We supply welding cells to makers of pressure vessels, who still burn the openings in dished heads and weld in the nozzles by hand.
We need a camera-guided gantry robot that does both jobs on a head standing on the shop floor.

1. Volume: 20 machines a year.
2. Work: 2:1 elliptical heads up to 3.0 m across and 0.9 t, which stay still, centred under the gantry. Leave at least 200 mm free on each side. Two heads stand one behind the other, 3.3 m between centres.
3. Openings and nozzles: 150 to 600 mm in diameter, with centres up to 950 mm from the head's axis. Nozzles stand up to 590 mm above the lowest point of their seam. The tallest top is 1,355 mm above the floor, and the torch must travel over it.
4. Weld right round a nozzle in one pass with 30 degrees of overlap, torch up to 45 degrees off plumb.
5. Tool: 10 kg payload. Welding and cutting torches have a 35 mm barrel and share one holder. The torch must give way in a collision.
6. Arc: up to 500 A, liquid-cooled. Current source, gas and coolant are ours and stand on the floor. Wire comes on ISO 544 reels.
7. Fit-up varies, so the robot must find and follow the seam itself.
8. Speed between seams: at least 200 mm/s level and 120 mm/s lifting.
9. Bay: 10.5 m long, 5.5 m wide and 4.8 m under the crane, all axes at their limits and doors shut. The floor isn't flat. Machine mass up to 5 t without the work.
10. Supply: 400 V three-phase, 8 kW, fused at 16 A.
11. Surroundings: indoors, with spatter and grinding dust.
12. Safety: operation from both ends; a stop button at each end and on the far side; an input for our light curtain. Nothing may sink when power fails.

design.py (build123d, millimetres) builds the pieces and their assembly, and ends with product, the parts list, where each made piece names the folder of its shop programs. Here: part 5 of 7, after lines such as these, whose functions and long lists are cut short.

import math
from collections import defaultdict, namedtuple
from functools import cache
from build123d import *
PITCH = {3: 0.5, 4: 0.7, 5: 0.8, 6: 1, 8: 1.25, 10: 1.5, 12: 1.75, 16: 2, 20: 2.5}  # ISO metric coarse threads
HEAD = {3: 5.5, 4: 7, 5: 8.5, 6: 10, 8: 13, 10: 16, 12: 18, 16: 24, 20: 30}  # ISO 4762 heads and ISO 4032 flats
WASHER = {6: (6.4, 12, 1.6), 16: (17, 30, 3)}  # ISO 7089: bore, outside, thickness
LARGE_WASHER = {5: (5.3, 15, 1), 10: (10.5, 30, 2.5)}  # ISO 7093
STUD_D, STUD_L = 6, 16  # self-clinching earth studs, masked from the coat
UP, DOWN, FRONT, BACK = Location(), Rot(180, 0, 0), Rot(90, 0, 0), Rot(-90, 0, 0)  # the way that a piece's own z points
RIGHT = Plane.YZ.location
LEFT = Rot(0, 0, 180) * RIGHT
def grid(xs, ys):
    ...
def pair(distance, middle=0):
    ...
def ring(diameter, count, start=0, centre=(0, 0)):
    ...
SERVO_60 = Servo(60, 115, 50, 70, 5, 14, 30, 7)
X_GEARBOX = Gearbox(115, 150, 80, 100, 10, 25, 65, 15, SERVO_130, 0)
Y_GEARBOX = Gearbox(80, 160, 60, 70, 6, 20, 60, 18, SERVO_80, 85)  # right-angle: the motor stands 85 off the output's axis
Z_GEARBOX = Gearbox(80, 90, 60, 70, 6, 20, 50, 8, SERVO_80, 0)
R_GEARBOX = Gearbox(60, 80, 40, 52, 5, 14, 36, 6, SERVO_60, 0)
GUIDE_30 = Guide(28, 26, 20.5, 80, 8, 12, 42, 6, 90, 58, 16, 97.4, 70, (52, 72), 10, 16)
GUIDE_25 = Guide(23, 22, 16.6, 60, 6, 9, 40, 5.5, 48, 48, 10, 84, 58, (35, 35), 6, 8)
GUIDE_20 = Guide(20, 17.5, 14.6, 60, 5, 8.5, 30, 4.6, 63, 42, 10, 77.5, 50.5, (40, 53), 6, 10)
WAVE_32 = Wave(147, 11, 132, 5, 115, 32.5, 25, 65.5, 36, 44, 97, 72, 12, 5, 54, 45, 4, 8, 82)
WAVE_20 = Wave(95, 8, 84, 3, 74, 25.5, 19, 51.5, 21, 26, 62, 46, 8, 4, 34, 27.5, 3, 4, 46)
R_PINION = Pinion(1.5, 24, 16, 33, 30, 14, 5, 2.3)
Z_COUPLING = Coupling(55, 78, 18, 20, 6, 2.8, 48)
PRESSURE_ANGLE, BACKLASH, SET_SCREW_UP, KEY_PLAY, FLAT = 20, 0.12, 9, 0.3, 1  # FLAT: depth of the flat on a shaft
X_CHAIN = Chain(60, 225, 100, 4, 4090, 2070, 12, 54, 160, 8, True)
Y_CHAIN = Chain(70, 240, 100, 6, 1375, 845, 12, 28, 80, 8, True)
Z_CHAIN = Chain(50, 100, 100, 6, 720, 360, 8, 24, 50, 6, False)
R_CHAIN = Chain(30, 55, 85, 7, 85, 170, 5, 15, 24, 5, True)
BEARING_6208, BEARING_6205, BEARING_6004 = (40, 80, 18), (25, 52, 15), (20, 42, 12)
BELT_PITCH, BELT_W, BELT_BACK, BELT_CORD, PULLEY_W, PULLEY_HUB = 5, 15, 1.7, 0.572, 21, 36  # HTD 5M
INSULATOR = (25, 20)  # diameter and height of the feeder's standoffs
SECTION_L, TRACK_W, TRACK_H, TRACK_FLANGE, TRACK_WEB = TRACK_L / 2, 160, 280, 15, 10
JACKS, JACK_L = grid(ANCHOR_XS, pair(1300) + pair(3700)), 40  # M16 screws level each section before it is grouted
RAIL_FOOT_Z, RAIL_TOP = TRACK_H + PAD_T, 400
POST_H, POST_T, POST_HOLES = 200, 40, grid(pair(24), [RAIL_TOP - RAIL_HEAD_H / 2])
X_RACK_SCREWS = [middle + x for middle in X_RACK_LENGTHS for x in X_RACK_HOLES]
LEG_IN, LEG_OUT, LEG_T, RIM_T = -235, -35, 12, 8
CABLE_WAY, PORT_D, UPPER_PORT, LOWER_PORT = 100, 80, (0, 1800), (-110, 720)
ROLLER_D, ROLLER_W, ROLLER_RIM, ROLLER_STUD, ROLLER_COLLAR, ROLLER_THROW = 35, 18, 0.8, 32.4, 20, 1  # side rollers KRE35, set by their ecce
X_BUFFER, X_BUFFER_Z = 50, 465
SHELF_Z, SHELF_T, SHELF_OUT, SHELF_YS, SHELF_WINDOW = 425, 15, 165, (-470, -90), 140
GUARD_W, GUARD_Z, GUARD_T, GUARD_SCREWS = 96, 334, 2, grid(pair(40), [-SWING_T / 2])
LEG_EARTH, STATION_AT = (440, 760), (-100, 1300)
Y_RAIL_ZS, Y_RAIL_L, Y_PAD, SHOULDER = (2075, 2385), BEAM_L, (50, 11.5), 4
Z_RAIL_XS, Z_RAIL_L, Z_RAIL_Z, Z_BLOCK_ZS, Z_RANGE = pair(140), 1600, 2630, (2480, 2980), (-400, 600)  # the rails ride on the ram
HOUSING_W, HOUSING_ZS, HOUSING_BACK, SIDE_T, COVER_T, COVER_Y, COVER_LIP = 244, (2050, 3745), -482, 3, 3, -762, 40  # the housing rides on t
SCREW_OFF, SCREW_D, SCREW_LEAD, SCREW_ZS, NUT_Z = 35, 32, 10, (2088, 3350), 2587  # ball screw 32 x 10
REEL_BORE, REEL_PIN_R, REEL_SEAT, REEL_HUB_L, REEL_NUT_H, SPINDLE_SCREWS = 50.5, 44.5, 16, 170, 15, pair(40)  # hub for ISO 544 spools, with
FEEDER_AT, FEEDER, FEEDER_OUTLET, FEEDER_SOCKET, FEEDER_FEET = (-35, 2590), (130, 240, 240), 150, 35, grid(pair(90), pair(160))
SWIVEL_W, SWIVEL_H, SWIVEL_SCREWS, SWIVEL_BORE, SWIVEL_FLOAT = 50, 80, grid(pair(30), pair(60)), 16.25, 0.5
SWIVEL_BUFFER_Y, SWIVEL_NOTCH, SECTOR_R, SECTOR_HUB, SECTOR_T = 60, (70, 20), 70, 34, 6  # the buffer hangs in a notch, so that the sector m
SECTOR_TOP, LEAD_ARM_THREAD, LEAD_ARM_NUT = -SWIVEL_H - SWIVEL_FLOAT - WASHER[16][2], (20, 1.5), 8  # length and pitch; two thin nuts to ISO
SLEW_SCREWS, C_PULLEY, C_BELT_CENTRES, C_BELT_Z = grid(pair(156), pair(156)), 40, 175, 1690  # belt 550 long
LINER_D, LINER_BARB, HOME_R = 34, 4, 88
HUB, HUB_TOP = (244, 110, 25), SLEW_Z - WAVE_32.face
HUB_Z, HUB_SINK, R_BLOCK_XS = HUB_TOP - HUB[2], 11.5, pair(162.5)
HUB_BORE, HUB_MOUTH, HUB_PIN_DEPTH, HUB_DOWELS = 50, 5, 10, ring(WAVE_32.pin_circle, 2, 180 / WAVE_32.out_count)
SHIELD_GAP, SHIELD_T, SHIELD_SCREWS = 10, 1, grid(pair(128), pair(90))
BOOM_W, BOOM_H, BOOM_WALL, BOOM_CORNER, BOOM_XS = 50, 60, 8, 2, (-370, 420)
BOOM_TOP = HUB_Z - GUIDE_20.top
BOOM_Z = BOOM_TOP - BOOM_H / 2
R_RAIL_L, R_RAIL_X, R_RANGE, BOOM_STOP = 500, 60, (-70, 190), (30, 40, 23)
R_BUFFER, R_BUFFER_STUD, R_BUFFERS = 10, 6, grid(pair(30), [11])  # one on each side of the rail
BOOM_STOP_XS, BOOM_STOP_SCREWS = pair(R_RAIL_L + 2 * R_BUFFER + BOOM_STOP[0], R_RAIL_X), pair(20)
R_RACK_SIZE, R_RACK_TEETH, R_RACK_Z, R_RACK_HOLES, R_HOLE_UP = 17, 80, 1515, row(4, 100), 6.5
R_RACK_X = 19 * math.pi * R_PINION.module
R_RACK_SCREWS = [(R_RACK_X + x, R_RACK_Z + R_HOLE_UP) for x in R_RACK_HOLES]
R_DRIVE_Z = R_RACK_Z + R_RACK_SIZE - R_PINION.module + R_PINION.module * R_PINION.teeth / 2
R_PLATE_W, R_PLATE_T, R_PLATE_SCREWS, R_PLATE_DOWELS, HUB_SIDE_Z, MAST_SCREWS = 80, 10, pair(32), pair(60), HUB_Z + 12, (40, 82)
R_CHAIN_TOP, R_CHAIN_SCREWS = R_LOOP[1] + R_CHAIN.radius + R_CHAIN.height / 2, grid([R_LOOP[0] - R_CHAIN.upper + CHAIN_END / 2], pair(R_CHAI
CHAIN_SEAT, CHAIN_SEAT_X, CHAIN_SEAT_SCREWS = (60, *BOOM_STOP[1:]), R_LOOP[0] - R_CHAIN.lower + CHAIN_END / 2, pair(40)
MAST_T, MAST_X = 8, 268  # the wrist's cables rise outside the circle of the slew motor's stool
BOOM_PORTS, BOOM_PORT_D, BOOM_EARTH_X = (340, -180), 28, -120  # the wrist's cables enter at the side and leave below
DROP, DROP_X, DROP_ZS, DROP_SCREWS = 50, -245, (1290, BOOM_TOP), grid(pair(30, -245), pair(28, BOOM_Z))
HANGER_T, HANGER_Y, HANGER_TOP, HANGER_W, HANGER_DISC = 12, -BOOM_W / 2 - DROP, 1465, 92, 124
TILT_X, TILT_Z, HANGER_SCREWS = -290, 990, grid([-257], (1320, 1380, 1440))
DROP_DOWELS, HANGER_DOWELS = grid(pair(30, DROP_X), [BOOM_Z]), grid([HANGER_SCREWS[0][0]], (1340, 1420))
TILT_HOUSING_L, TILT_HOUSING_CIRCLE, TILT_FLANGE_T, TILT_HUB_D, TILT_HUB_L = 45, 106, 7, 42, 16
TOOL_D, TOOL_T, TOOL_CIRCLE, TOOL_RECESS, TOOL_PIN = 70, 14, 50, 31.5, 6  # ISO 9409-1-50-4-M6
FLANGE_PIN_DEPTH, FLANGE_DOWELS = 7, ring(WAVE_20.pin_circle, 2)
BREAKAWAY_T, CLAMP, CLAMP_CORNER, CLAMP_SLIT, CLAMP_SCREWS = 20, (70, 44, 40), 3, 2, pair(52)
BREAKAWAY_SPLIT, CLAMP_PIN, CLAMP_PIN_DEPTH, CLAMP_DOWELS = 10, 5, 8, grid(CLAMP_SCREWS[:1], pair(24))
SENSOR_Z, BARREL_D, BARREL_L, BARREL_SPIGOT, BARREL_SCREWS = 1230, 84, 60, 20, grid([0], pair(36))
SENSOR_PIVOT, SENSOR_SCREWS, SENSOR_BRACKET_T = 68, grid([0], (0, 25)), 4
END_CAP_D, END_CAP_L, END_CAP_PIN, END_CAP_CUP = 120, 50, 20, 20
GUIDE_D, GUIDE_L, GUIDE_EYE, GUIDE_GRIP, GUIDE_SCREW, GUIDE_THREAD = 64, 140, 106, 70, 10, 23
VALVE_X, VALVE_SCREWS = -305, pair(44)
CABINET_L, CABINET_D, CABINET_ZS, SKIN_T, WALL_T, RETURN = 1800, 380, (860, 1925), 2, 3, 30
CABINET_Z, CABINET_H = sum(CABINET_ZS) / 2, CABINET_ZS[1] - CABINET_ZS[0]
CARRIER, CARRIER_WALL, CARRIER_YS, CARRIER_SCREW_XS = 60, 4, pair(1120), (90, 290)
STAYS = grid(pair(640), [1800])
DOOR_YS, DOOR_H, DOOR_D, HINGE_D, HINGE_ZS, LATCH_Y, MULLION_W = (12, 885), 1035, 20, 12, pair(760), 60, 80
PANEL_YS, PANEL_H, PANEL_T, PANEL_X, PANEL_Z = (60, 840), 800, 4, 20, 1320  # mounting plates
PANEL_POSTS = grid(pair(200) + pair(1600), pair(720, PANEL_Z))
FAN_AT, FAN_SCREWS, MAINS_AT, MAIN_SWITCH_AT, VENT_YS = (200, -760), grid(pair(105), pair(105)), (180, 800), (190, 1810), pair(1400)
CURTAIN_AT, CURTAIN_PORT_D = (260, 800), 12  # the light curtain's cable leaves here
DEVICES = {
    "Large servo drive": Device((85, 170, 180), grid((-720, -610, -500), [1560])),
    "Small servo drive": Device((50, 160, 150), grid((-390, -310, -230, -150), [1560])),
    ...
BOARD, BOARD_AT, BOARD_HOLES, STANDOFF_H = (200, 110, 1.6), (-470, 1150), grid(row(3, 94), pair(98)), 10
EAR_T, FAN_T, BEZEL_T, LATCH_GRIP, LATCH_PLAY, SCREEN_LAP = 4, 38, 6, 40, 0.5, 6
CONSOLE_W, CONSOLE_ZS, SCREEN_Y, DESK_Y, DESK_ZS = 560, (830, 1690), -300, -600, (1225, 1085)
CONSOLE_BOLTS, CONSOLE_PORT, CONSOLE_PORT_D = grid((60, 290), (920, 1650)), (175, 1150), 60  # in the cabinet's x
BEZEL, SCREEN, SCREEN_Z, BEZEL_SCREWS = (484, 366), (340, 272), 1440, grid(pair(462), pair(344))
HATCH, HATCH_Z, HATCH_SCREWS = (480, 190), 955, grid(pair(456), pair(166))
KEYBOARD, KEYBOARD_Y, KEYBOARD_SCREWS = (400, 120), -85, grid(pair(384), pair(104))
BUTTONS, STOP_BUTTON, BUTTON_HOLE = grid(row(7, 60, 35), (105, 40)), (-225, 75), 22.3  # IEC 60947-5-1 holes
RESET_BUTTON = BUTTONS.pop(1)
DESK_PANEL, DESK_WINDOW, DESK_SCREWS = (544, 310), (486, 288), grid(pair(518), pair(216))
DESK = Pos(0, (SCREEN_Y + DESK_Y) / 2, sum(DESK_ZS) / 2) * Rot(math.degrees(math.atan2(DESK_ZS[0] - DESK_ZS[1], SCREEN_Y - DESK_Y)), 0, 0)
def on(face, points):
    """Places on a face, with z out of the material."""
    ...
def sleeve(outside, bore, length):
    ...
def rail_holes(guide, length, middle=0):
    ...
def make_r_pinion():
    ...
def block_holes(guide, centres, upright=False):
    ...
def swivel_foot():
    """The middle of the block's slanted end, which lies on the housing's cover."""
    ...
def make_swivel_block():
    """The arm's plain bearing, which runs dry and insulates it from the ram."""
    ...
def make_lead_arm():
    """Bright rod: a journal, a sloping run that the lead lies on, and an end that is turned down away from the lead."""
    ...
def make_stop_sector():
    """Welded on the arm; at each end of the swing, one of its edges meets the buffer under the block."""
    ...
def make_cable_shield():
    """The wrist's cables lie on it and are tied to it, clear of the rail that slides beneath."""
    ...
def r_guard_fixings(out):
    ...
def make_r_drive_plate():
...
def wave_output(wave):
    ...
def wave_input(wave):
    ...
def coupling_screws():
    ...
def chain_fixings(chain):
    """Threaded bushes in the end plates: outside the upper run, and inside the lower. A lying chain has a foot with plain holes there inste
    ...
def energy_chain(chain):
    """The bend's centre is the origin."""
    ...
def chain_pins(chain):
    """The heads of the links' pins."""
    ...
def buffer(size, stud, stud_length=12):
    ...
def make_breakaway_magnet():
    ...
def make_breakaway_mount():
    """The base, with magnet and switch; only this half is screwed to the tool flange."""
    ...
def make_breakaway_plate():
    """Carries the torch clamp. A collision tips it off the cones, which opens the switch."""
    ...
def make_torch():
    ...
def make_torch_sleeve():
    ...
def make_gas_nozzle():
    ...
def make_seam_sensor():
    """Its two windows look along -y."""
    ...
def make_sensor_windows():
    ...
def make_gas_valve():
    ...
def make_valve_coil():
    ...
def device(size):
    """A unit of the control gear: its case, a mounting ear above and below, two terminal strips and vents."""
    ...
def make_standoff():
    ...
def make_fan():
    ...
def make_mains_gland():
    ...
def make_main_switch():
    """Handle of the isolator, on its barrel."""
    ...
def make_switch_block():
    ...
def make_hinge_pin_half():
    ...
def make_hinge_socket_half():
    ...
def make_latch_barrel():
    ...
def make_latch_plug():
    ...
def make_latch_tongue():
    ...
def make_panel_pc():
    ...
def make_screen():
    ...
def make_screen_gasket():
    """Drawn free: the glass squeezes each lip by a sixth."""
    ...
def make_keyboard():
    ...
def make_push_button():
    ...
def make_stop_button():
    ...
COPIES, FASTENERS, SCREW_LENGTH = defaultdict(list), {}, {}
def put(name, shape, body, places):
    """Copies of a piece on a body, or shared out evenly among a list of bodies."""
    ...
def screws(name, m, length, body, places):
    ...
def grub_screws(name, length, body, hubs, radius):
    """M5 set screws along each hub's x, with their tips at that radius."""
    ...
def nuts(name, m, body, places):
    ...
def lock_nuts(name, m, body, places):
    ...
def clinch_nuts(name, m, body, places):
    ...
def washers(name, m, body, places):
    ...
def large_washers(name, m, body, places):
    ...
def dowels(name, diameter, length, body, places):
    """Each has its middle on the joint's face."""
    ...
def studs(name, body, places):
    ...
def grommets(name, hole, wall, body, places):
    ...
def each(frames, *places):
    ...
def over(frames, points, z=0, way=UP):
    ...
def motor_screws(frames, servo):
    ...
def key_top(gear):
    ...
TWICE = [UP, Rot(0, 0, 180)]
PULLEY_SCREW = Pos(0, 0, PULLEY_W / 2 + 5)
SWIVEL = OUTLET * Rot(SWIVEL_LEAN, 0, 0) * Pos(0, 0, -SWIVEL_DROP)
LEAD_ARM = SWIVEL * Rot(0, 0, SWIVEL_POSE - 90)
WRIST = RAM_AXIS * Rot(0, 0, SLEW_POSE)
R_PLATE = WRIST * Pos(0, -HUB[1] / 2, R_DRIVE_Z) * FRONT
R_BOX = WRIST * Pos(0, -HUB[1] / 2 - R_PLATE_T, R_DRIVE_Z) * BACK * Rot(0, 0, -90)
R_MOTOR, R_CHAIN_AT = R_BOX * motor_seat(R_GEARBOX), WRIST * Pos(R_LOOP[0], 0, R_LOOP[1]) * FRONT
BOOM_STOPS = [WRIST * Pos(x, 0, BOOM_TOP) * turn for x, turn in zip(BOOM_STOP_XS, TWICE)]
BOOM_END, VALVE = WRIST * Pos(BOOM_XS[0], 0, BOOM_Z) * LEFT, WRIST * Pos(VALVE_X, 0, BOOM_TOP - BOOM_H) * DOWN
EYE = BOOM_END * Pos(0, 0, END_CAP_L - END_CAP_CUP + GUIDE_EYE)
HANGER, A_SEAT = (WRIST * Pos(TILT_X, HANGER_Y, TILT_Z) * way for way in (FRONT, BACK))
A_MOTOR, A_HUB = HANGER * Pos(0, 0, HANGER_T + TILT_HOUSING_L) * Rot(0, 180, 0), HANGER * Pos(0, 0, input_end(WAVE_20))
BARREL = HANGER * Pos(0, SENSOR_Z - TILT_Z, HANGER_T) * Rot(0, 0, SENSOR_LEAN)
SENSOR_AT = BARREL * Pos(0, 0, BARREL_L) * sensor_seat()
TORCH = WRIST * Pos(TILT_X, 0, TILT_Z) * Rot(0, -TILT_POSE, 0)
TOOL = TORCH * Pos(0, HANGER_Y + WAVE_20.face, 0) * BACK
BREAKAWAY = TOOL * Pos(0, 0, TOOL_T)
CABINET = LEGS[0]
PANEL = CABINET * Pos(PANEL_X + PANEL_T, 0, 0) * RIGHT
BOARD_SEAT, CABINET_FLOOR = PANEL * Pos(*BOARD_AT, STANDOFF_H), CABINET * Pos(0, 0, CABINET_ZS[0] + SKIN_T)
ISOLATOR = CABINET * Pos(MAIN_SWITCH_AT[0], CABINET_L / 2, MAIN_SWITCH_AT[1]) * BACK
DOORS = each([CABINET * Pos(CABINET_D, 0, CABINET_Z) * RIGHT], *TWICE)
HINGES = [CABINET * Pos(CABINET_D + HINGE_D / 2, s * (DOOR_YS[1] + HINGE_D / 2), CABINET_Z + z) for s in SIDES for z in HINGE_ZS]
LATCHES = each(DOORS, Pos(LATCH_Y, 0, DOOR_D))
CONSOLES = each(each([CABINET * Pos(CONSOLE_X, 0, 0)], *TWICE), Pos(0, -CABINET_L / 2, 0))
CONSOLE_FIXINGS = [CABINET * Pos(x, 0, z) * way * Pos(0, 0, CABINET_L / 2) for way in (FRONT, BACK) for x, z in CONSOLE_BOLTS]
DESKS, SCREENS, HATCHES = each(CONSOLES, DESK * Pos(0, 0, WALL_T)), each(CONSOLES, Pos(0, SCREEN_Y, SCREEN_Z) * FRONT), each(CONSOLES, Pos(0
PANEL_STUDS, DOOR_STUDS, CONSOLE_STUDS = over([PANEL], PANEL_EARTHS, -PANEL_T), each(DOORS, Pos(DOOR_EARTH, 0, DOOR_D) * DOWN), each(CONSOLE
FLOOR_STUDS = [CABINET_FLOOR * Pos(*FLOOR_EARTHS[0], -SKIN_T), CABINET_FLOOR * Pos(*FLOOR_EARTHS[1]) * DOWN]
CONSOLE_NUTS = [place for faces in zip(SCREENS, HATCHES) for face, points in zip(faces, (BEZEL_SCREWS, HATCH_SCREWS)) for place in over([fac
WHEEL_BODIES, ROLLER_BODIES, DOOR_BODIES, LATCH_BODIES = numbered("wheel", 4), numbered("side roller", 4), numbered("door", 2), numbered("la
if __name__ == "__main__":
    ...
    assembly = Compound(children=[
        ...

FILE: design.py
        *screws("Hub screw", 5, 20, "hub", over([WRIST], ring(WAVE_32.out_circle, WAVE_32.out_count), HUB_Z + HUB_SINK, DOWN)),  # Hub screw
        *dowels("Hub dowel", WAVE_32.pin, 18, "hub", over([WRIST], HUB_DOWELS, HUB_TOP)),  # Hub dowel
        *put("Shield spacer", sleeve(8, 4.3, SHIELD_GAP), "hub", over([WRIST], SHIELD_SCREWS, HUB_Z, DOWN)),  # Shield spacer
        *put("Cable shield", make_cable_shield(), "hub", [WRIST * Pos(0, 0, HUB_Z - SHIELD_GAP - SHIELD_T)]),  # Cable shield
        *screws("Shield screw", 4, 20, "hub", over([WRIST], SHIELD_SCREWS, HUB_Z - SHIELD_GAP - SHIELD_T, DOWN)),  # Shield screw
        *screws("Home dog", 12, 20, "hub", [WRIST * Pos(HOME_R, 0, HUB_TOP)]),  # Home dog
        *put("R block", guide_block(GUIDE_20), "hub", over([WRIST], grid(R_BLOCK_XS, [0]), BOOM_TOP)),  # R block
        *screws("R block screw", 6, 25, "hub", over([WRIST], block_holes(GUIDE_20, grid(R_BLOCK_XS, [0])), HUB_TOP - 8)),  # R block screw
        *put("R drive plate", make_r_drive_plate(), "hub", [R_PLATE]),  # R drive plate
        *screws("R plate screw", 6, 20, "hub", over([R_PLATE], grid(R_PLATE_SCREWS, [HUB_SIDE_Z - R_DRIVE_Z]), R_PLATE_T)),  # R plate screw
        *dowels("R plate dowel", 8, 20, "hub", on(R_PLATE, grid(R_PLATE_DOWELS, [HUB_SIDE_Z - R_DRIVE_Z]))),  # R plate dowel
        *put("R pinion guard", make_r_pinion_guard(), "hub", [R_PLATE]),  # R pinion guard
        *screws("R guard screw", 4, 10, "hub", each([R_PLATE], *r_guard_fixings(GUARD_T))),  # R guard screw
        *put("R gearbox", gearbox_housing(R_GEARBOX), "hub", [R_BOX]),  # R gearbox
        *put("R gearbox output", gearbox_output(R_GEARBOX, R_PINION), "R pinion", [R_BOX]),  # R gearbox output
        *put("R gearbox input", gearbox_input(R_GEARBOX), "R rotor", [R_MOTOR]),  # R gearbox input
        *screws("R gearbox screw", 5, 16, "hub", over([R_BOX], ring(R_GEARBOX.circle, 4, 45), R_PLATE_T)),  # R gearbox screw
        *put("R motor", servo_case(SERVO_60), "hub", [R_MOTOR]),  # R motor
        *put("R motor rotor", servo_rotor(SERVO_60), "R rotor", [R_MOTOR]),  # R motor rotor
        *screws("R motor screw", 5, 16, "hub", motor_screws([R_MOTOR], SERVO_60)),  # R motor screw
        *put("R pinion", make_r_pinion(), "R pinion", [R_BOX * Pos(0, 0, R_GEARBOX.collar)]),  # R pinion
        *grub_screws("R pinion screw", 6, "R pinion", [R_BOX * Pos(0, 0, R_GEARBOX.collar + SET_SCREW_UP)], key_top(R_PINION)),  # R pinion screw
        *put("Chain mast", make_chain_mast(), "hub", [WRIST * Pos(0, HUB[1] / 2, HUB_SIDE_Z)]),  # Chain mast
        *screws("Mast screw", 6, 20, "hub", over([WRIST], grid(MAST_SCREWS, [HUB[1] / 2 + MAST_T]), HUB_SIDE_Z, BACK)),  # Mast screw
        *put("R chain", energy_chain(R_CHAIN), "hub", [R_CHAIN_AT]),  # R chain
        *put("R chain pins", chain_pins(R_CHAIN), "hub", [R_CHAIN_AT]),  # R chain pins
        *screws("R chain screw", 5, 14, "hub", over([WRIST], R_CHAIN_SCREWS, R_CHAIN_TOP + MAST_T)),  # R chain screw
        *put("Boom", make_boom(), "boom", [WRIST * Pos(0, 0, BOOM_Z)]),  # Boom
        *grommets("Boom grommet", BOOM_PORT_D, BOOM_WALL, "boom", each([WRIST], Pos(BOOM_PORTS[0], -BOOM_W / 2, BOOM_Z) * FRONT, Pos(BOOM_PORTS[1], 0, BOOM_TOP - BOOM_H) * DOWN)),  # Boom grommet
        *put("R rail", guide_rail(GUIDE_20, R_RAIL_L), "boom", [WRIST * Pos(R_RAIL_X, 0, BOOM_TOP)]),  # R rail
        *screws("R rail screw", 5, 16, "boom", over([WRIST], grid(rail_holes(GUIDE_20, R_RAIL_L, R_RAIL_X), [0]), BOOM_TOP + GUIDE_20.height - GUIDE_20.sink)),  # R rail screw
        *put("R rack", make_r_rack(), "boom", [WRIST * Pos(R_RACK_X, -(BOOM_W + R_RACK_SIZE) / 2, R_RACK_Z) * FRONT]),  # R rack
        *screws("R rack screw", 5, 20, "boom", over([WRIST * FRONT], R_RACK_SCREWS, BOOM_W / 2 + R_RACK_SIZE - 6)),  # R rack screw
        *put("Boom stop", make_boom_stop(), "boom", BOOM_STOPS),  # Boom stop
        *put("R buffer", buffer(R_BUFFER, 4, R_BUFFER_STUD), "boom", over(each(BOOM_STOPS, RIGHT), R_BUFFERS, BOOM_STOP[0] / 2)),  # R buffer
        *screws("Boom stop screw", 6, 25, "boom", over([WRIST], grid(BOOM_STOP_XS, BOOM_STOP_SCREWS), BOOM_TOP + BOOM_STOP[2] - 7)),  # Boom stop screw
        *put("Chain seat", make_chain_seat(), "boom", [WRIST * Pos(CHAIN_SEAT_X, 0, BOOM_TOP)]),  # Chain seat
        *screws("Chain seat screw", 6, 25, "boom", over([WRIST * Pos(CHAIN_SEAT_X, 0)], grid(CHAIN_SEAT_SCREWS, [0]), BOOM_TOP + CHAIN_SEAT[2] - 7)),  # Chain seat screw
        *put("Boom cap", make_boom_cap(), "boom", [BOOM_END]),  # Boom cap
        *screws("Boom cap bolt", 8, 60, "boom", [BOOM_END * Pos(BOOM_W / 2, 0, -END_CAP_PIN) * RIGHT]),  # Boom cap bolt
        *lock_nuts("Boom cap nut", 8, "boom", [BOOM_END * Pos(-BOOM_W / 2, 0, -END_CAP_PIN) * LEFT]),  # Boom cap nut
        *put("Lead guide", make_lead_guide(), "boom", [BOOM_END * Pos(0, 0, END_CAP_L - END_CAP_CUP)]),  # Lead guide
        *screws("Lead guide screw", 10, 90, "boom", [BOOM_END * Pos(0, 0, END_CAP_L - END_CAP_CUP + GUIDE_GRIP)]),  # Lead guide screw
        *put("Lead bush", make_lead_bush(), "boom", [EYE * Pos(0, GUIDE_D / 2) * BACK]),  # Lead bush
        *put("Swivel block", make_swivel_block(), "ram", [SWIVEL]),  # Swivel block
        *screws("Mast screw", 6, 20, "ram", over([SWIVEL * swivel_foot()], SWIVEL_SCREWS, COVER_T)),  # Mast screw
        *put("X buffer", buffer(X_BUFFER, 10), "ram", [SWIVEL * Pos(0, SWIVEL_BUFFER_Y, SWIVEL_NOTCH[1] - SWIVEL_H) * DOWN]),  # X buffer
        *put("Lead arm", make_lead_arm(), "lead arm", [LEAD_ARM]),  # Lead arm
        *put("Stop sector", make_stop_sector(), "lead arm", [LEAD_ARM * Pos(0, 0, SECTOR_TOP - SECTOR_T)]),  # Stop sector
        *washers("Roller washer", 16, "lead arm", [LEAD_ARM * Pos(0, 0, z) for z in (SECTOR_TOP, 0)]),  # Roller washer
        *put("Roller nut", hex_nut(16, HEAD[16], LEAD_ARM_NUT), "lead arm", [LEAD_ARM * Pos(0, 0, WASHER[16][2] + k * LEAD_ARM_NUT) for k in range(2)]),  # Roller nut
        *put("Gas valve", make_gas_valve(), "boom", [VALVE]),  # Gas valve
        *put("Gas valve coil", make_valve_coil(), "boom", [VALVE]),  # Gas valve coil
        *screws("Gas valve screw", 4, 12, "boom", over([VALVE], grid(VALVE_SCREWS, [0]), EAR_T)),  # Gas valve screw
        *put("Drop post", make_drop_post(), "boom", [WRIST * Pos(DROP_X, HANGER_Y + DROP / 2, DROP_ZS[0])]),  # Drop post
        *screws("Drop post screw", 8, 25, "boom", over([WRIST * FRONT], DROP_SCREWS, BOOM_W / 2 - BOOM_WALL, DOWN)),  # Drop post screw
        *dowels("Drop post dowel", 10, 20, "boom", over([WRIST * FRONT], DROP_DOWELS, BOOM_W / 2, DOWN)),  # Drop post dowel
        *put("Hanger", make_hanger(), "boom", [HANGER]),  # Hanger
        *screws("Hanger screw", 8, 30, "boom", over([WRIST * FRONT], HANGER_SCREWS, HANGER_T - HANGER_Y)),  # Hanger screw
        *dowels("Hanger dowel", 10, 24, "boom", over([WRIST * FRONT], HANGER_DOWELS, -HANGER_Y)),  # Hanger dowel
        *put("Sensor barrel", make_sensor_barrel(), "boom", [BARREL]),  # Sensor barrel
        *large_washers("Barrel washer", 10, "boom", [BARREL * Pos(0, 0, -HANGER_T) * DOWN]),  # Barrel washer
        *screws("Barrel screw", 10, 25, "boom", [BARREL * Pos(0, 0, -HANGER_T - LARGE_WASHER[10][2]) * DOWN]),  # Barrel screw
        *put("Sensor bracket", make_sensor_bracket(), "boom", [BARREL * Pos(0, 0, BARREL_L)]),  # Sensor bracket
        *screws("Sensor bracket screw", 6, 16, "boom", over([BARREL], BARREL_SCREWS, BARREL_L + SENSOR_BRACKET_T)),  # Sensor bracket screw
        *put("Seam sensor", make_seam_sensor(), "boom", [SENSOR_AT]),  # Seam sensor
        *put("Sensor windows", make_sensor_windows(), "boom", [SENSOR_AT]),  # Sensor windows
        *washers("Sensor washer", 6, "boom", each([SENSOR_AT], *sensor_fixings(SENSOR_BRACKET_T))),  # Sensor washer
        *screws("Sensor screw", 6, 16, "boom", each([SENSOR_AT], *sensor_fixings(SENSOR_BRACKET_T + WASHER[6][2]))),  # Sensor screw
        *put("A reducer", wave_housing(WAVE_20), "boom", [A_SEAT]),  # A reducer
        *put("A reducer output", wave_output(WAVE_20), "torch", [TOOL * Pos(0, 0, -WAVE_20.face) * Rot(0, 0, 22.5)]),  # A reducer output
        *put("A reducer input", wave_input(WAVE_20), "A rotor", [A_SEAT * Rot(0, 0, 30)]),  # A reducer input
        *screws("A reducer screw", 3, 16, "boom", over([A_SEAT], ring(WAVE_20.circle, 12), WAVE_20.flange)),  # A reducer screw
        *put("Tilt hub", make_tilt_hub(), "A rotor", [A_HUB]),  # Tilt hub
        *screws("Tilt hub screw", 3, 20, "A rotor", over([A_HUB], ring(WAVE_20.in_circle, 6, 30), TILT_HUB_L)),  # Tilt hub screw
        *grub_screws("Tilt hub set screw", 10, "A rotor", [A_HUB * Pos(0, 0, TILT_HUB_L / 2)], SERVO_60.shaft / 2 - FLAT),  # Tilt hub set screw
        *put("Tilt housing", make_tilt_housing(), "boom", [HANGER * Pos(0, 0, HANGER_T)]),  # Tilt housing
        *screws("Tilt housing screw", 5, 16, "boom", over([HANGER], ring(TILT_HOUSING_CIRCLE, 4, 45), HANGER_T + TILT_FLANGE_T)),  # Tilt housing screw
        *put("A motor", servo_case(SERVO_60), "boom", [A_MOTOR]),  # A motor
        *put("A motor rotor", servo_rotor(SERVO_60), "A rotor", [A_MOTOR * Rot(0, 0, 180)]),  # A motor rotor
        *screws("A motor screw", 5, 16, "boom", motor_screws([A_MOTOR], SERVO_60)),  # A motor screw
        *put("Tool flange", make_tool_flange(), "torch", [TOOL]),  # Tool flange
        *screws("Tool flange screw", 4, 12, "torch", over([TOOL], ring(WAVE_20.out_circle, WAVE_20.out_count, 22.5), TOOL_T - 6.5)),  # Tool flange screw
        *dowels("Flange dowel", WAVE_20.pin, 12, "torch", on(TOOL, FLANGE_DOWELS)),  # Flange dowel
        *dowels("Tool dowel", TOOL_PIN, 16, "torch", [BREAKAWAY * Pos(0, TOOL_CIRCLE / 2, -2)]),  # Tool dowel
        *put("Breakaway mount", make_breakaway_mount(), "torch", [BREAKAWAY]),  # Breakaway mount
        *put("Breakaway magnet", make_breakaway_magnet(), "torch", [BREAKAWAY]),  # Breakaway magnet
        *screws("Breakaway screw", 6, 16, "torch", over([BREAKAWAY], ring(TOOL_CIRCLE, 4, 45), BREAKAWAY_SPLIT - 6.5)),  # Breakaway screw
        *put("Breakaway plate", make_breakaway_plate(), "torch", [BREAKAWAY]),  # Breakaway plate
        *dowels("Clamp dowel", CLAMP_PIN, 12, "torch", over([BREAKAWAY], CLAMP_DOWELS, BREAKAWAY_T)),  # Clamp dowel
        *put("Torch clamp", make_torch_clamp(), "torch", [TORCH]),  # Torch clamp
        *washers("Clamp washer", 6, "torch", over([TORCH], grid(CLAMP_SCREWS, [CLAMP[1] / 2]), 0, BACK)),  # Clamp washer
        *screws("Torch clamp screw", 6, 55, "torch", over([TORCH], grid(CLAMP_SCREWS, [CLAMP[1] / 2 + WASHER[6][2]]), 0, BACK)),  # Torch clamp screw
        *put("Torch", make_torch(), "torch", [TORCH]),  # Torch
        *put("Torch sleeve", make_torch_sleeve(), "torch", [TORCH]),  # Torch sleeve
        *put("Gas nozzle", make_gas_nozzle(), "torch", [TORCH]),  # Gas nozzle
        *put("Cabinet carrier", make_cabinet_carrier(), "portal", over([CABINET * RIGHT], grid(CARRIER_YS, [CABINET_ZS[0] - CARRIER / 2]), LEG_OUT)),  # Cabinet carrier
        *put("Cable sleeve", make_cable_sleeve(), "portal", over([CABINET * RIGHT], [UPPER_PORT], LEG_OUT)),  # Cable sleeve
        *put("Cabinet stay", make_cabinet_stay(), "portal", over([CABINET * RIGHT], STAYS, LEG_OUT)),  # Cabinet stay
        *put("Cabinet shell", make_cabinet_shell(), "portal", [CABINET * Pos(0, 0, CABINET_Z)]),  # Cabinet shell
        *put("Roof strip", make_roof_strip(), "portal", [CABINET * Pos(0, 0, CABINET_ZS[1])]),  # Roof strip
        *screws("Stay screw", 10, 50, "portal", over([CABINET * RIGHT], STAYS, SKIN_T)),  # Stay screw
        *screws("Carrier bolt", 10, 20, "portal", over([CABINET_FLOOR], grid(CARRIER_SCREW_XS, CARRIER_YS))),  # Carrier bolt
        *lock_nuts("Carrier nut", 10, "portal", over([CABINET_FLOOR], grid(CARRIER_SCREW_XS, CARRIER_YS), -SKIN_T - CARRIER_WALL, DOWN)),  # Carrier nut
        *put("Cabinet front wall", make_cabinet_front_wall(), "portal", [CABINET * Pos(0, WALL_T - CABINET_L / 2, CABINET_Z) * FRONT]),  # Cabinet front wall
        *put("Cabinet rear wall", make_cabinet_rear_wall(), "portal", [CABINET * Pos(0, CABINET_L / 2, CABINET_Z) * FRONT]),  # Cabinet rear wall
        *put("Door post", make_door_post(), "portal", each(DOORS, Pos(CABINET_L / 2 - WALL_T - RETURN / 2, 0, -WALL_T))),  # Door post
        *put("Mullion", make_mullion(), "portal", [CABINET * Pos(CABINET_D - SKIN_T, 0, CABINET_Z)]),  # Mullion
        *put("Door", make_door(), DOOR_BODIES, each(DOORS, Pos(sum(DOOR_YS) / 2, 0, 0))),  # Door
        *put("Hinge pin half", make_hinge_pin_half(), "portal", HINGES),  # Hinge pin half
        *put("Hinge socket half", make_hinge_socket_half(), DOOR_BODIES, HINGES[:2] + each(HINGES[2:], TWICE[1])),  # Hinge socket half
        *put("Latch barrel", make_latch_barrel(), DOOR_BODIES, LATCHES),  # Latch barrel
        *put("Latch plug", make_latch_plug(), LATCH_BODIES, LATCHES),  # Latch plug
        *put("Latch nut", hex_nut(22, 27, 5), DOOR_BODIES, each(LATCHES, Pos(0, 0, -SKIN_T) * DOWN)),  # Latch nut
        *put("Latch tongue", make_latch_tongue(), LATCH_BODIES, each(LATCHES, Pos(0, 0, -LATCH_GRIP) * DOWN)),  # Latch tongue
        *large_washers("Tongue washer", 5, LATCH_BODIES, each(LATCHES, Pos(0, 0, -LATCH_GRIP - WALL_T) * DOWN)),  # Tongue washer
        *screws("Tongue screw", 5, 10, LATCH_BODIES, each(LATCHES, Pos(0, 0, -LATCH_GRIP - WALL_T - LARGE_WASHER[5][2]) * DOWN)),  # Tongue screw
        *put("Panel post", make_panel_post(), "portal", over([CABINET * RIGHT], PANEL_POSTS, SKIN_T)),  # Panel post

        *put("Drive panel", make_drive_panel(), "portal", [PANEL * Pos(0, PANEL_Z, -PANEL_T)]),  # Drive panel
        *put("Control panel", make_control_panel(), "portal", [PANEL * Pos(0, PANEL_Z, -PANEL_T)]),  # Control panel
        *screws("Panel screw", 8, 16, "portal", over([PANEL], PANEL_POSTS)),  # Panel screw
        *screws("Earth screw", 6, 10, "portal", over([CABINET * RIGHT], [LEG_EARTH], LEG_OUT)),  # Earth screw
        *studs("Panel stud", "portal", PANEL_STUDS),  # Panel stud
        *nuts("Panel earth nut", STUD_D, "portal", each(PANEL_STUDS, Pos(0, 0, PANEL_T))),  # Panel earth nut
        *studs("Floor stud", "portal", FLOOR_STUDS),  # Floor stud
        *nuts("Floor earth nut", STUD_D, "portal", each(FLOOR_STUDS, Pos(0, 0, SKIN_T))),  # Floor earth nut
        *studs("Door stud", DOOR_BODIES, DOOR_STUDS),  # Door stud
        *nuts("Door earth nut", STUD_D, DOOR_BODIES, each(DOOR_STUDS, Pos(0, 0, SKIN_T))),  # Door earth nut
        *studs("Console stud", "portal", CONSOLE_STUDS),  # Console stud
        *nuts("Console earth nut", STUD_D, "portal", each(CONSOLE_STUDS, Pos(0, 0, SKIN_T))),  # Console earth nut
        *put("Large servo drive", device(DEVICES["Large servo drive"].size), "portal", on(PANEL, DEVICES["Large servo drive"].places)),  # Large servo drive
        *put("Small servo drive", device(DEVICES["Small servo drive"].size), "portal", on(PANEL, DEVICES["Small servo drive"].places)),  # Small servo drive
        *put("Motion controller", device(DEVICES["Motion controller"].size), "portal", on(PANEL, DEVICES["Motion controller"].places)),  # Motion controller
        *put("Vision processor", device(DEVICES["Vision processor"].size), "portal", on(PANEL, DEVICES["Vision processor"].places)),  # Vision processor
        *put("Circuit breaker", device(DEVICES["Circuit breaker"].size), "portal", on(PANEL, DEVICES["Circuit breaker"].places)),  # Circuit breaker
        *put("Contactor", device(DEVICES["Contactor"].size), "portal", on(PANEL, DEVICES["Contactor"].places)),  # Contactor
        *put("Terminal block", device(DEVICES["Terminal block"].size), "portal", on(PANEL, DEVICES["Terminal block"].places)),  # Terminal block
        *put("Safety relay", device(DEVICES["Safety relay"].size), "portal", on(PANEL, DEVICES["Safety relay"].places)),  # Safety relay
        *put("Power supply", device(DEVICES["Power supply"].size), "portal", on(PANEL, DEVICES["Power supply"].places)),  # Power supply
        *screws("Control gear screw", 4, 8, "portal", over([PANEL], [p for unit in DEVICES.values() for p in device_screws(unit)], EAR_T)),  # Control gear screw
        *put("Board standoff", make_standoff(), "portal", over([BOARD_SEAT], BOARD_HOLES, -STANDOFF_H)),  # Board standoff
        *put("Interface board", make_interface_board(), "portal", [BOARD_SEAT]),  # Interface board
        *screws("Board screw", 3, 6, "portal", over([BOARD_SEAT], BOARD_HOLES, BOARD[2])),  # Board screw
        *put("Cabinet fan", make_fan(), "portal", over([CABINET_FLOOR], [FAN_AT])),  # Cabinet fan
        *screws("Fan screw", 4, 45, "portal", over([CABINET_FLOOR * Pos(*FAN_AT)], FAN_SCREWS, FAN_T)),  # Fan screw
        *clinch_nuts("Fan nut", 4, "portal", over([CABINET_FLOOR * Pos(*FAN_AT)], FAN_SCREWS, -SKIN_T, DOWN)),  # Fan nut
        *put("Mains gland", make_mains_gland(), "portal", over([CABINET_FLOOR], [MAINS_AT], -SKIN_T, DOWN)),  # Mains gland
        *put("Gland nut", hex_nut(32, 38, 6), "portal", over([CABINET_FLOOR], [MAINS_AT])),  # Gland nut
        *grommets("Curtain grommet", CURTAIN_PORT_D, SKIN_T, "portal", on(CABINET_FLOOR, [CURTAIN_AT])),  # Curtain grommet
        *put("Main switch handle", make_main_switch(), "portal", [ISOLATOR]),  # Main switch handle
        *put("Main switch block", make_switch_block(), "portal", [ISOLATOR * Pos(0, 0, -WALL_T)]),  # Main switch block
        *put("Console back", make_console_back(), "portal", [CONSOLES[0] * Pos(0, 0, CONSOLE_ZS[0])]),  # Console back
        *put("Rear console back", make_rear_console_back(), "portal", [CONSOLES[1] * Pos(0, 0, CONSOLE_ZS[0])]),  # Rear console back
        *put("Console face", make_console_face(), "portal", each(CONSOLES, Pos(0, 0, CONSOLE_ZS[0]))),  # Console face
        *put("Console side", make_console_side(), "portal", over(CONSOLES, grid(pair(CONSOLE_W - SKIN_T), [0]), CONSOLE_ZS[0], RIGHT)),  # Console side
        *put("Console weld nut", hex_nut(8, 14, 6.5), "portal", each(CONSOLE_FIXINGS, Pos(0, 0, SKIN_T))),  # Console weld nut
        *screws("Console bolt", 8, 16, "portal", each(CONSOLE_FIXINGS, Pos(0, 0, -WALL_T) * DOWN)),  # Console bolt
        *clinch_nuts("Console nut", 4, "portal", CONSOLE_NUTS),  # Console nut
        *grommets("Console grommet", CONSOLE_PORT_D, WALL_T + SKIN_T, "portal", each(each([CABINET * Pos(CONSOLE_PORT[0], 0, CONSOLE_PORT[1])], BACK, FRONT), Pos(0, 0, WALL_T - CABINET_L / 2))),  # Console grommet
        *put("Console hatch", make_console_hatch(), "portal", HATCHES),  # Console hatch
        *screws("Hatch screw", 4, 8, "portal", over(HATCHES, HATCH_SCREWS, SKIN_T)),  # Hatch screw
        *put("Panel PC", make_panel_pc(), "portal", SCREENS),  # Panel PC
        *put("Screen", make_screen(), "portal", SCREENS),  # Screen
        *put("Screen gasket", make_screen_gasket(), "portal", SCREENS),  # Screen gasket
        *screws("Bezel screw", 4, 12, "portal", over(SCREENS, BEZEL_SCREWS, BEZEL_T)),  # Bezel screw
        *put("Desk panel", make_desk_panel(), "portal", each(CONSOLES, DESK)),  # Desk panel
        *clinch_nuts("Desk nut", 6, "portal", over(DESKS, DESK_SCREWS, -WALL_T - SKIN_T, DOWN)),  # Desk nut
        *screws("Desk screw", 6, 10, "portal", over(DESKS, DESK_SCREWS)),  # Desk screw
        *clinch_nuts("Keyboard nut", 4, "portal", over(each(DESKS, Pos(0, KEYBOARD_Y)), KEYBOARD_SCREWS, -WALL_T, DOWN)),  # Keyboard nut
        *put("Keyboard", make_keyboard(), "portal", each(DESKS, Pos(0, KEYBOARD_Y))),  # Keyboard
        *screws("Keyboard screw", 4, 10, "portal", over(each(DESKS, Pos(0, KEYBOARD_Y)), KEYBOARD_SCREWS, EAR_T)),  # Keyboard screw
        *put("Push button", make_push_button(), "portal", over(DESKS, BUTTONS)),  # Push button
        *put("Reset button", make_push_button(), "portal", over(DESKS, [RESET_BUTTON])),  # Reset button
        *put("Stop button", make_stop_button(), "portal", over(DESKS, [STOP_BUTTON])),  # Stop button
        *put("Button nut", hex_nut(22, 27, 5), "portal", over(DESKS, [*BUTTONS, RESET_BUTTON, STOP_BUTTON], -WALL_T, DOWN)),  # Button nut
    ])

    # ---- Pieces
    S235, DC01, ALUMINIUM, C45, CRMO, ACETAL = "mild steel S235", "steel DC01", "aluminium 6061-T6", "steel C45", "alloy steel 42CrMo4", "acetal (POM)"
    BLACK, DARK, GREY, LIGHT, WHITE, LILAC, CREAM, RED = (f"{colour} paint" for colour in ("#1e2020", "#4d4f50", "#6a6a6e", "#c4c5c3", "#f1f1ee", "#b5a6ba", "#efe9d2", "#b3201a"))
    MADE = {
        (S235, BLACK): "Track sole, Track web, Track flange, Track end, Splice plate, Rail pad, Limit dog, Stop post, Tow post, Tow arm, Tow plate",
        (S235, "#383b3a paint"): "Track rib",
        (S235, DARK): "Leg inner side, Leg outer side, Leg rim, Leg floor, Leg baffle, Leg head, Truck end, Wheel cheek, Wheel hood, Roller bar, Drive shelf, Spring lug, "
                      "Saddle, Y drive bridge, Y drive plate, Back plate, Column rib, Master block pad, Block pad, Bearing pad, Z drive plate, "
                      "Outrigger foot, Outrigger, Chain junction, Housing side, Housing left side, Housing cover, Housing boss, Nut pad, "
                      "Ram tube, Ram cap, Ram foot, Ram pad, Chain arm, Cabinet carrier, Cable sleeve, Cabinet stay, Door post, Panel post, Beam diaphragm",
        (S235, WHITE): "Beam floor, Beam front web, Beam rear web, Nut bar, Guide pad, Upper guide pad, Y stop, Sensor bracket",
        (S235, GREY): "Beam deck, Beam cap",
        (S235, CREAM): "Feeder bracket",
        (S235, "blackened steel"): "Rail clip, Swing plate, Striker, Bearing block, Bearing cap, Nut block, Wheel spacer, Bearing spacer, Lead arm, Stop sector",
        (S235, "zinc steel"): "Chain mast, Latch tongue, Spring seat",
        (C45, "blackened steel"): "Axle, Pivot bush, Quill, Tilt hub",
        (CRMO, "blackened steel"): "Wheel, Rail scraper, X pinion, Y pinion, R pinion",
        ("spring steel", "blackened steel"): "Mesh spring",
        ("stainless steel 304", "stainless steel"): "Cable shield",
        ("galvanised steel DX51D", "zinc steel"): "Drive panel, Control panel",
        (DC01, BLACK): "Floor tray",
        (DC01, LIGHT): "R pinion guard",
        (DC01, DARK): "Pinion guard, Cabinet shell, Roof strip, Cabinet front wall, Cabinet rear wall, Mullion",
        (DC01, LILAC): "Door, Console side",
        (DC01, WHITE): "Beam tray, Console back, Rear console back, Console face, Desk panel, Console hatch",
        (ALUMINIUM, RED): "Slew housing, Hub, Hanger, Tool flange, Torch clamp",
        (ALUMINIUM, "aluminium"): "Motor stool, R drive plate, Boom cap, Tilt housing",
        (ALUMINIUM, DARK): "Boom, Drop post",
        (ALUMINIUM, WHITE): "Sensor barrel",
        (ALUMINIUM, BLACK): "Boom stop, Chain seat, Lead guide",
        (ACETAL, "black plastic"): "Cable liner, Swivel block",
        ("TPU", "black rubber"): "Lead bush",  # 90 Shore A
        ("FR4", "green"): "Interface board",
    }
    pieces = {name: {"folder": name.lower().replace(" ", "_"), "material": material, "finish": finish} for (material, finish), names in MADE.items() for name in names.split(", ")}
    pieces.update({name: {"folder": "gusset", "material": S235, "finish": DARK} for name in ("Head gusset", "Shelf gusset")})
    pieces.update(FASTENERS)
    for name in ("Clip screw", "Splice bolt", "Splice nut", "Y rail screw", "Y rack screw", "X rack screw", "Cover screw", "Housing side screw", "Beam bolt", "Scraper screw", "Desk screw"):
        pieces[name]["finish"] = "blackened steel"

    def point(place, *at):
        return [round(v, 3) for v in (place * Pos(*at) if at else place).position]

    def heading(place, way=(0, 0, 1)):
        return [round(v, 6) + 0.0 for v in (place * Pos(*way)).position - place.position]

    def threads(places, m, depth, male=False, pitch=None):
        return [{"male": male, "d": m, "pitch": pitch or PITCH[m], "from": point(p), "to": point(p, 0, 0, -depth)} for p in places]

    def buy(unit, *parts):
        """A bought unit, and each of its parts: name, material, finish, grams, and its threads if it has any."""
        for name, material, finish, grams, *cut in parts:
            pieces[name] = {"bought": unit, "material": material, "finish": finish, "grams": grams, **({"threads": cut[0]} if cut else {})}

    def buy_motor(axis, unit, finish, grams):
        buy(f"AC servo motor {unit}, absolute encoder", (f"{axis} motor", "aluminium", finish, 0.75 * grams), (f"{axis} motor rotor", "steel", "bright steel", 0.25 * grams))

    def buy_gearbox(axis, unit, box, grams):
        cut = threads(on(UP, ring(box.circle, 4, 45)), box.screw, 2 * box.screw) + threads(on(motor_seat(box) * DOWN, ring(box.servo.circle, 4, 45)), box.servo.screw, 2.2 * box.servo.screw)
        buy(f"planetary gearbox {unit}, clamp hub", (f"{axis} gearbox", "steel", LIGHT, 0.82 * grams, cut),
            (f"{axis} gearbox output", "alloy steel", "bright steel", 0.13 * grams), (f"{axis} gearbox input", "alloy steel", "bright steel", 0.05 * grams))

    def buy_reducer(axis, unit, wave, grams):
        buy(f"strain wave reducer, hollow unit {unit}", (f"{axis} reducer", "alloy steel", "grey steel", grams[0]),
            (f"{axis} reducer output", "bearing steel", "bright steel", grams[1], threads(on(Pos(0, 0, wave.face), ring(wave.out_circle, wave.out_count)), wave.out_screw, 1.5 * wave.out_screw)),
            (f"{axis} reducer input", "alloy steel", "bright steel", grams[2], threads(on(Pos(0, 0, -input_end(wave)) * DOWN, ring(wave.in_circle, 6)), wave.in_screw, 4.5)))

    def buy_guide(axis, size, guide, length, grams_a_mm, block_grams):
        buy(f"profile rail {size}, {length} long", (f"{axis} rail", "bearing steel", "ground steel", round(grams_a_mm * length)))
        buy(f"ball carriage for profile rail {size}, preloaded, sealed",
            (f"{axis} block", "bearing steel", "ground steel", block_grams, threads(on(Pos(0, 0, guide.top), block_holes(guide, [(0, 0)])), guide.thread, guide.deep)))

    def buy_chain(axis, chain, finish, pins, grams):
        buy(f"energy chain {chain.height} x {chain.width}, R{chain.radius}, with end links", (f"{axis} chain", "PA6-GF30", finish, grams, threads(chain_fixings(chain), chain.screw, chain.screw)),
            (f"{axis} chain pins", "PA6", pins, grams / 50))

    def buy_bearing(name, unit, grams):
        buy(unit, (f"{name} bearing outer", "bearing steel", "bright steel", 0.6 * grams), (f"{name} bearing inner", "bearing steel", "bright steel", 0.4 * grams))

    buy_motor("X", "130 frame, 1500 W, 4.8 N m, 3000 rpm, brake", GREY, 9500)
    buy_motor("Y", "80 frame, 750 W, 2.4 N m, 3000 rpm, brake", BLACK, 3700)
    buy_motor("Z", "80 frame, 1000 W, 3.2 N m, 3000 rpm, brake", BLACK, 4200)
    buy_motor("C", "80 frame, 750 W, 2.4 N m, 3000 rpm, brake", LIGHT, 3700)
    buy_motor("R", "60 frame, 200 W, 0.64 N m, 3000 rpm, brake", LIGHT, 1500)
    buy_motor("A", "60 frame, 200 W, 0.64 N m, 3000 rpm, brake", "#26262e paint", 1500)
    buy_gearbox("X", "115, 30 to 1, 210 N m, output on taper roller bearings for 7 kN radial", X_GEARBOX, 8000)
    buy_gearbox("Y", "80, right-angle, 20 to 1, 120 N m", Y_GEARBOX, 5000)
    buy_gearbox("Z", "80, 3 to 1, 85 N m", Z_GEARBOX, 2100)
    buy_gearbox("R", "60, 20 to 1, 44 N m", R_GEARBOX, 1100)
    buy_reducer("C", "32, 100 to 1, 137 N m, bore 36", WAVE_32, (3060, 900, 400))
    buy_reducer("A", "20, 100 to 1, 40 N m, bore 21", WAVE_20, (938, 276, 120))
    buy_guide("Y", 30, GUIDE_30, Y_RAIL_L, 4.47, 1090)
    buy_guide("Z", 25, GUIDE_25, Z_RAIL_L, 3.21, 510)
    buy_guide("R", 20, GUIDE_20, R_RAIL_L, 2.21, 400)
    buy_chain("X", X_CHAIN, "#55524b plastic", "black plastic", 24000)
    buy_chain("Y", Y_CHAIN, "black plastic", "#b9b92a plastic", 8000)
    buy_chain("Z", Z_CHAIN, "black plastic", "black plastic", 1700)
    buy_chain("R", R_CHAIN, "black plastic", "#b9b92a plastic", 250)
    buy_bearing("Wheel", "ball bearing 6208-2RS, 40 x 80 x 18", 370)
    buy_bearing("Thrust", "angular contact ball bearing 7205, 25 x 52 x 15, paired", 130)
    buy_bearing("Tail", "ball bearing 6205-2RS, 25 x 52 x 15", 130)
    buy_bearing("Quill", "ball bearing 6004-2RS, 20 x 42 x 12", 70)
    buy("light rail 24 kg/m, machined head, drilled, 4000 long", ("Rail", "rail steel", "#7d7479 paint", 104000, threads([Pos(x, SECTION_L, z - RAIL_FOOT_Z) * BACK for x, z in POST_HOLES], 10, 20)))
    buy("rack module 2, 24 x 24, matched set of four lengths of 318 teeth, hardened and ground", ("X rack", "hardened steel", "blackened steel", 32400, threads(on(FRONT, grid(X_RACK_SCREWS, [0])), 8, 16)))
    buy("rack module 2, 24 x 24, matched set of two lengths of 340 teeth, hardened and ground", ("Y rack", "hardened steel", "bright steel", 17200))
    buy("rack module 1.5, 17 x 17, 80 teeth, hardened and ground", ("R rack", "hardened steel", "blackened steel", 750))
    buy("eccentric cam follower KRE35, needle bearing", ("Roller stud", "bearing steel", "bright steel", 110, threads([Pos(0, 0, ROLLER_STUD)], 16, 17, True, 1.5)), ("Side roller", "bearing steel", "bright steel", 70))
    buy("rubber buffer 50 x 50, stud M10", ("X buffer", "rubber", "black rubber", 150, threads([UP], 10, 12, True)))
    buy("rubber buffer 30 x 30, stud M8", ("Y buffer", "rubber", "white rubber", 38, threads([UP], 8, 12, True)))
    buy("rubber buffer 10 x 10, stud M4", ("R buffer", "rubber", "black rubber", 2, threads([UP], 4, R_BUFFER_STUD, True)))
    buy("rubber buffer ring 50 x 38 x 25", ("Z buffer", "rubber", "black rubber", 25))
    buy(f"ball screw and nut 32 x 10, thread {SCREW_ZS[1] - SCREW_ZS[0]} long, 47.1 kN", ("Ball screw", "bearing steel", "bright steel", 7700, threads([Pos(0, 0, 48)], 25, 20, True, 1.5)), ("Ball nut", "bearing steel", "grey steel", 935))
    buy("slotted lock nut M25 x 1.5", ("Lock nut", "steel", "blackened steel", 55, threads([Pos(0, 0, 12)], 25, 12, False, 1.5)))
    buy("external circlip DIN 471, 25 x 1.2", ("Tail circlip", "spring steel", "blackened steel", 2))
    buy("parallel key DIN 6885 A 6 x 6 x 28", ("Screw key", C45, "bright steel", 8))
    buy("backlash-free jaw coupling 55 x 78, 60 N m, both bores 20 with keyway", ("Z coupling", "aluminium", "aluminium", 400, threads(coupling_screws(), 5, (Z_COUPLING.hub - Z_COUPLING.bore) / 2 - Z_COUPLING.key_rise)))
    buy(f"timing pulley HTD 5M, {C_PULLEY} teeth, 15 mm belt, bore {BEARING_6004[0]}",
        ("C motor pulley", "steel", "blackened steel", 480, threads([PULLEY_SCREW * Pos(PULLEY_HUB / 2, 0, 0) * RIGHT], 5, (PULLEY_HUB - BEARING_6004[0]) / 2)))
    buy(f"timing pulley HTD 5M, {C_PULLEY} teeth, 15 mm belt, one flange, bore 36, centring recess, six holes", ("C input pulley", "aluminium", "aluminium", 110))
    buy("timing belt HTD 5M, 15 wide, endless, 550 long", ("C belt", "rubber", "black rubber", 28))
    for name, face in (("X limit switch", "top"), ("Y limit switch", "top"), ("Z limit switch", "side"), ("Home switch", "top")):
        buy(f"inductive proximity sensor 40 x 26 x 12, 24 V, range 4 mm at its {face}", (name, "PBT", "#d9a514 plastic", 40))
    buy("four-roll wire feeder 24 V 120 W", ("Wire feeder", "aluminium", "#6b625b paint", 4500, threads(on(DOWN, FEEDER_FEET), 6, 12)), ("Wire feeder motor", "steel", CREAM, 2000))
    buy("insulating standoff 25 x 20, M6 male and female", ("Feeder insulator", "PA6-GF30", "#7a2a20 plastic", 20, threads([DOWN], 6, 10) + threads([Pos(0, 0, INSULATOR[1] + 10)], 6, 10, True)))
    buy("insulating spool hub 50 with adjustable friction brake and hand nut, for ISO 544 spools", ("Reel spindle", "steel", "zinc steel", 650, threads(on(DOWN, grid([0], SPINDLE_SCREWS)), 8, 10)),
        ("Reel hub", "PA6-GF30", "black plastic", 350, threads([Pos(0, 0, REEL_HUB_L)], 50, 100, True, 3)), ("Reel nut", "PA6-GF30", "black plastic", 60, threads([Pos(0, 0, REEL_NUT_H)], 50, REEL_NUT_H, False, 3)))
    buy("reel of welding wire 1.2 mm, bore 50.5", ("Wire reel", "steel", "#e4e4e2 plastic", 10000))
    buy("breakaway torch mount with 410 N pot magnet and switch, ISO 9409-1-50-4-M6", ("Breakaway mount", "aluminium", "aluminium", 85), ("Breakaway magnet", "neodymium magnet", "nickel", 60),
        ("Breakaway plate", S235, "bright steel", 280, threads(on(Pos(0, 0, BREAKAWAY_T), grid(CLAMP_SCREWS, [0])), 6, BREAKAWAY_T - BREAKAWAY_SPLIT)))
    buy("machine MIG torch 500 A, liquid-cooled, barrel 35 in an insulating sleeve 38", ("Torch", "brass", "black plastic", 1000), ("Torch sleeve", "FR4", "black plastic", 22), ("Gas nozzle", "copper", "copper", 150))
    buy("laser line seam sensor with camera, 450 nm, 24 V 8 W, IP65", ("Seam sensor", "aluminium", GREY, 950, threads(sensor_fixings(0), 6, 12)), ("Sensor windows", "glass", "#1a2a55 plastic", 7))
    buy("shielding gas solenoid valve 2/2, G1/8, 24 V 7 W", ("Gas valve", "brass", "brass", 220), ("Gas valve coil", "PA6", "#1f6b4a plastic", 150))
    buy("dished vessel head 3000 x 10 with three nozzles, the customer's work", ("Vessel head", "steel", "#7b848c paint", 880000))
    pieces["Vessel head"]["prop"] = True
    buy("weld-on hinge 12 x 60", ("Hinge pin half", S235, DARK, 32), ("Hinge socket half", S235, DARK, 19))
    buy("quarter-turn cabinet latch 22 with friction seal", ("Latch barrel", "zinc", "chrome", 60, threads([UP], 22, 30, True, 1.5)),
        ("Latch plug", "zinc", "chrome", 50, threads([Pos(0, 0, -LATCH_GRIP - 2.8) * DOWN], 5, 10)))
    for name in ("Latch nut", "Button nut"):
        buy("panel nut M22 x 1.5", (name, "brass", "nickel", 10, threads([Pos(0, 0, 5)], 22, 5, False, 1.5)))
    buy("servo drive 400 V, 1.5 kW, 14 A peak, safe torque off, built-in braking resistor", ("Large servo drive", "PC-ABS V0", "#2a2c30 plastic", 2000))
    buy("servo drive 400 V, 750 W, 8 A peak, safe torque off", ("Small servo drive", "PC-ABS V0", "#2a2c30 plastic", 1000))
    buy("EtherCAT motion controller, 8 axes, isolated I/O, 24 V 15 W", ("Motion controller", "aluminium", "#3b5d8f paint", 1200))
    buy("fanless vision computer 24 V 60 W", ("Vision processor", "aluminium", "aluminium", 2800))
    buy("circuit breaker 3-pole 400 V 16 A", ("Circuit breaker", "PA6 V0", "#dcdcd8 plastic", 800))
    buy("contactor 3-pole 400 V 25 A, coil 24 V", ("Contactor", "PA6 V0", "#8b8e92 plastic", 500))
    buy("distribution terminal block 400 V 32 A", ("Terminal block", "PA6 V0", "#8b8e92 plastic", 300))
    buy("two-channel safety relay 24 V, with instant and delayed contacts, light curtain input and monitored reset", ("Safety relay", "PA6 V0", "#e2bd1c plastic", 600))
    buy("power supply 400 V to 24 V 480 W, 20 A, with an electronic fuse at each output", ("Power supply", "aluminium", "aluminium", 1200))
    buy("hexagon standoff M3 x 10, male and female", ("Board standoff", "brass", "brass", 2, threads([UP], 3, 6, True) + threads([Pos(0, 0, STANDOFF_H)], 3, 7)))
    buy("axial fan 120 x 120 x 38, 24 V 6 W", ("Cabinet fan", "PBT", "black plastic", 300))
    buy("cable gland M32 x 1.5", ("Mains gland", "PA6", "black plastic", 35, threads([UP], 32, 14, True, 1.5)))
    buy("gland lock nut M32 x 1.5", ("Gland nut", "PA6", "black plastic", 4, threads([Pos(0, 0, 6)], 32, 6, False, 1.5)))
    buy("lockable isolator handle, 22 mm mounting", ("Main switch handle", "PA6", "red plastic", 60, threads([UP], 22, 14, True, 1.5)))
    buy("isolator switch block 3-pole 400 V 32 A", ("Main switch block", "PA6 V0", "black plastic", 200, threads([UP], 22, 13, False, 1.5)))
    for name in ("Console weld nut", "Tray weld nut"):
        buy("weld nut DIN 929 M8", (name, S235, "bare steel", 6, threads([Pos(0, 0, 6.5)], 8, 6.5)))
    buy("panel PC with 17 inch screen, 24 V 40 W", ("Panel PC", "aluminium", "#5b5d5c paint", 5000), ("Screen", "glass", "#16307c plastic", 450), ("Screen gasket", "EPDM rubber", "black rubber", 30))
    buy("panel keyboard, IP65", ("Keyboard", "stainless steel", "#b4b5b5 paint", 900))
    buy("push button 22 mm, 1 NO, 24 V", ("Push button", "PA6", "#7c7e84 plastic", 25, threads([UP], 22, 38, True, 1.5)))
    buy("push button 22 mm, blue, 1 NO, 24 V", ("Reset button", "PA6", "#2a55a8 plastic", 25, threads([UP], 22, 38, True, 1.5)))
    buy("emergency stop button 22 mm, 2 NC, 24 V", ("Stop button", "PA6", "red plastic", 55, threads([UP], 22, 45, True, 1.5)))
    buy("emergency stop button in a box 68 x 68 x 53, 2 NC, 24 V", ("Stop station", "PC-ABS V0", "#e2bd1c plastic", 140), ("Station button", "PA6", "red plastic", 55))
    buy("spacer sleeve 8 x 4.3 x 10", ("Shield spacer", "steel", "zinc steel", 3))
    pieces["Spring lug"]["threads"] = threads([Pos(0, 0, SHELF_T)], 10, SHELF_T)
    buy("slotted spring pin 16 x 40, heavy duty", ("Beam dowel", "spring steel", "blackened steel", 36))
    pieces.update({"Jack screw": {"bought": f"ISO4017 M16x{JACK_L}", "finish": "blackened steel"}, "Preload screw": {"bought": "ISO4017 M10x50"}, "Roller nut": {"bought": "ISO4035 M16x1.5"}})

    # ---- Joins
    def names(*kinds):
        return [copy.name for kind in kinds for copy in COPIES[kind]]

    def joined(how, first, *others):
        """Each copy of the first piece with those copies of the others that reach it."""
        def reach(a, b):
            return all(low <= high + 0.01 for low, high in zip([*a.min, *b.min], [*b.max, *a.max]))
        boxes = {copy.name: (copy.place * copy.shape).bounding_box() for kind in (first, *others) for copy in COPIES[kind]}
        return [[a, b, how] for a in names(first) for b in names(*others) if (a < b or b not in names(first)) and reach(boxes[a], boxes[b])]

    def paired(how, first, second):
        return [[a, b, how] for a, b in zip(names(first), names(second))]

    BACKS = ("Console back", "Rear console back")
    joins = [  # MAG fillet welds; the cabinet and the consoles are TIG welded. Set screws, and screws in drives and wrist, go in with threadlocker
        *joined("weld", "Track web", "Track sole", "Track flange", "Track rib", "Track end", "Splice plate"),
        *joined("weld", "Track flange", "Rail pad", "Limit dog"),
        *joined("weld", "Leg inner side", "Leg rim", "Leg floor", "Leg baffle", "Leg head", "Head gusset", "Truck end"),
        *joined("weld", "Leg outer side", "Leg rim", "Leg floor", "Leg head", "Head gusset", "Truck end", "Wheel hood", "Drive shelf", "Shelf gusset", "Cabinet carrier", "Cable sleeve"),
        *joined("weld", "Leg head", "Head gusset"),
        *joined("weld", "Wheel cheek", "Wheel hood", "Truck end"),
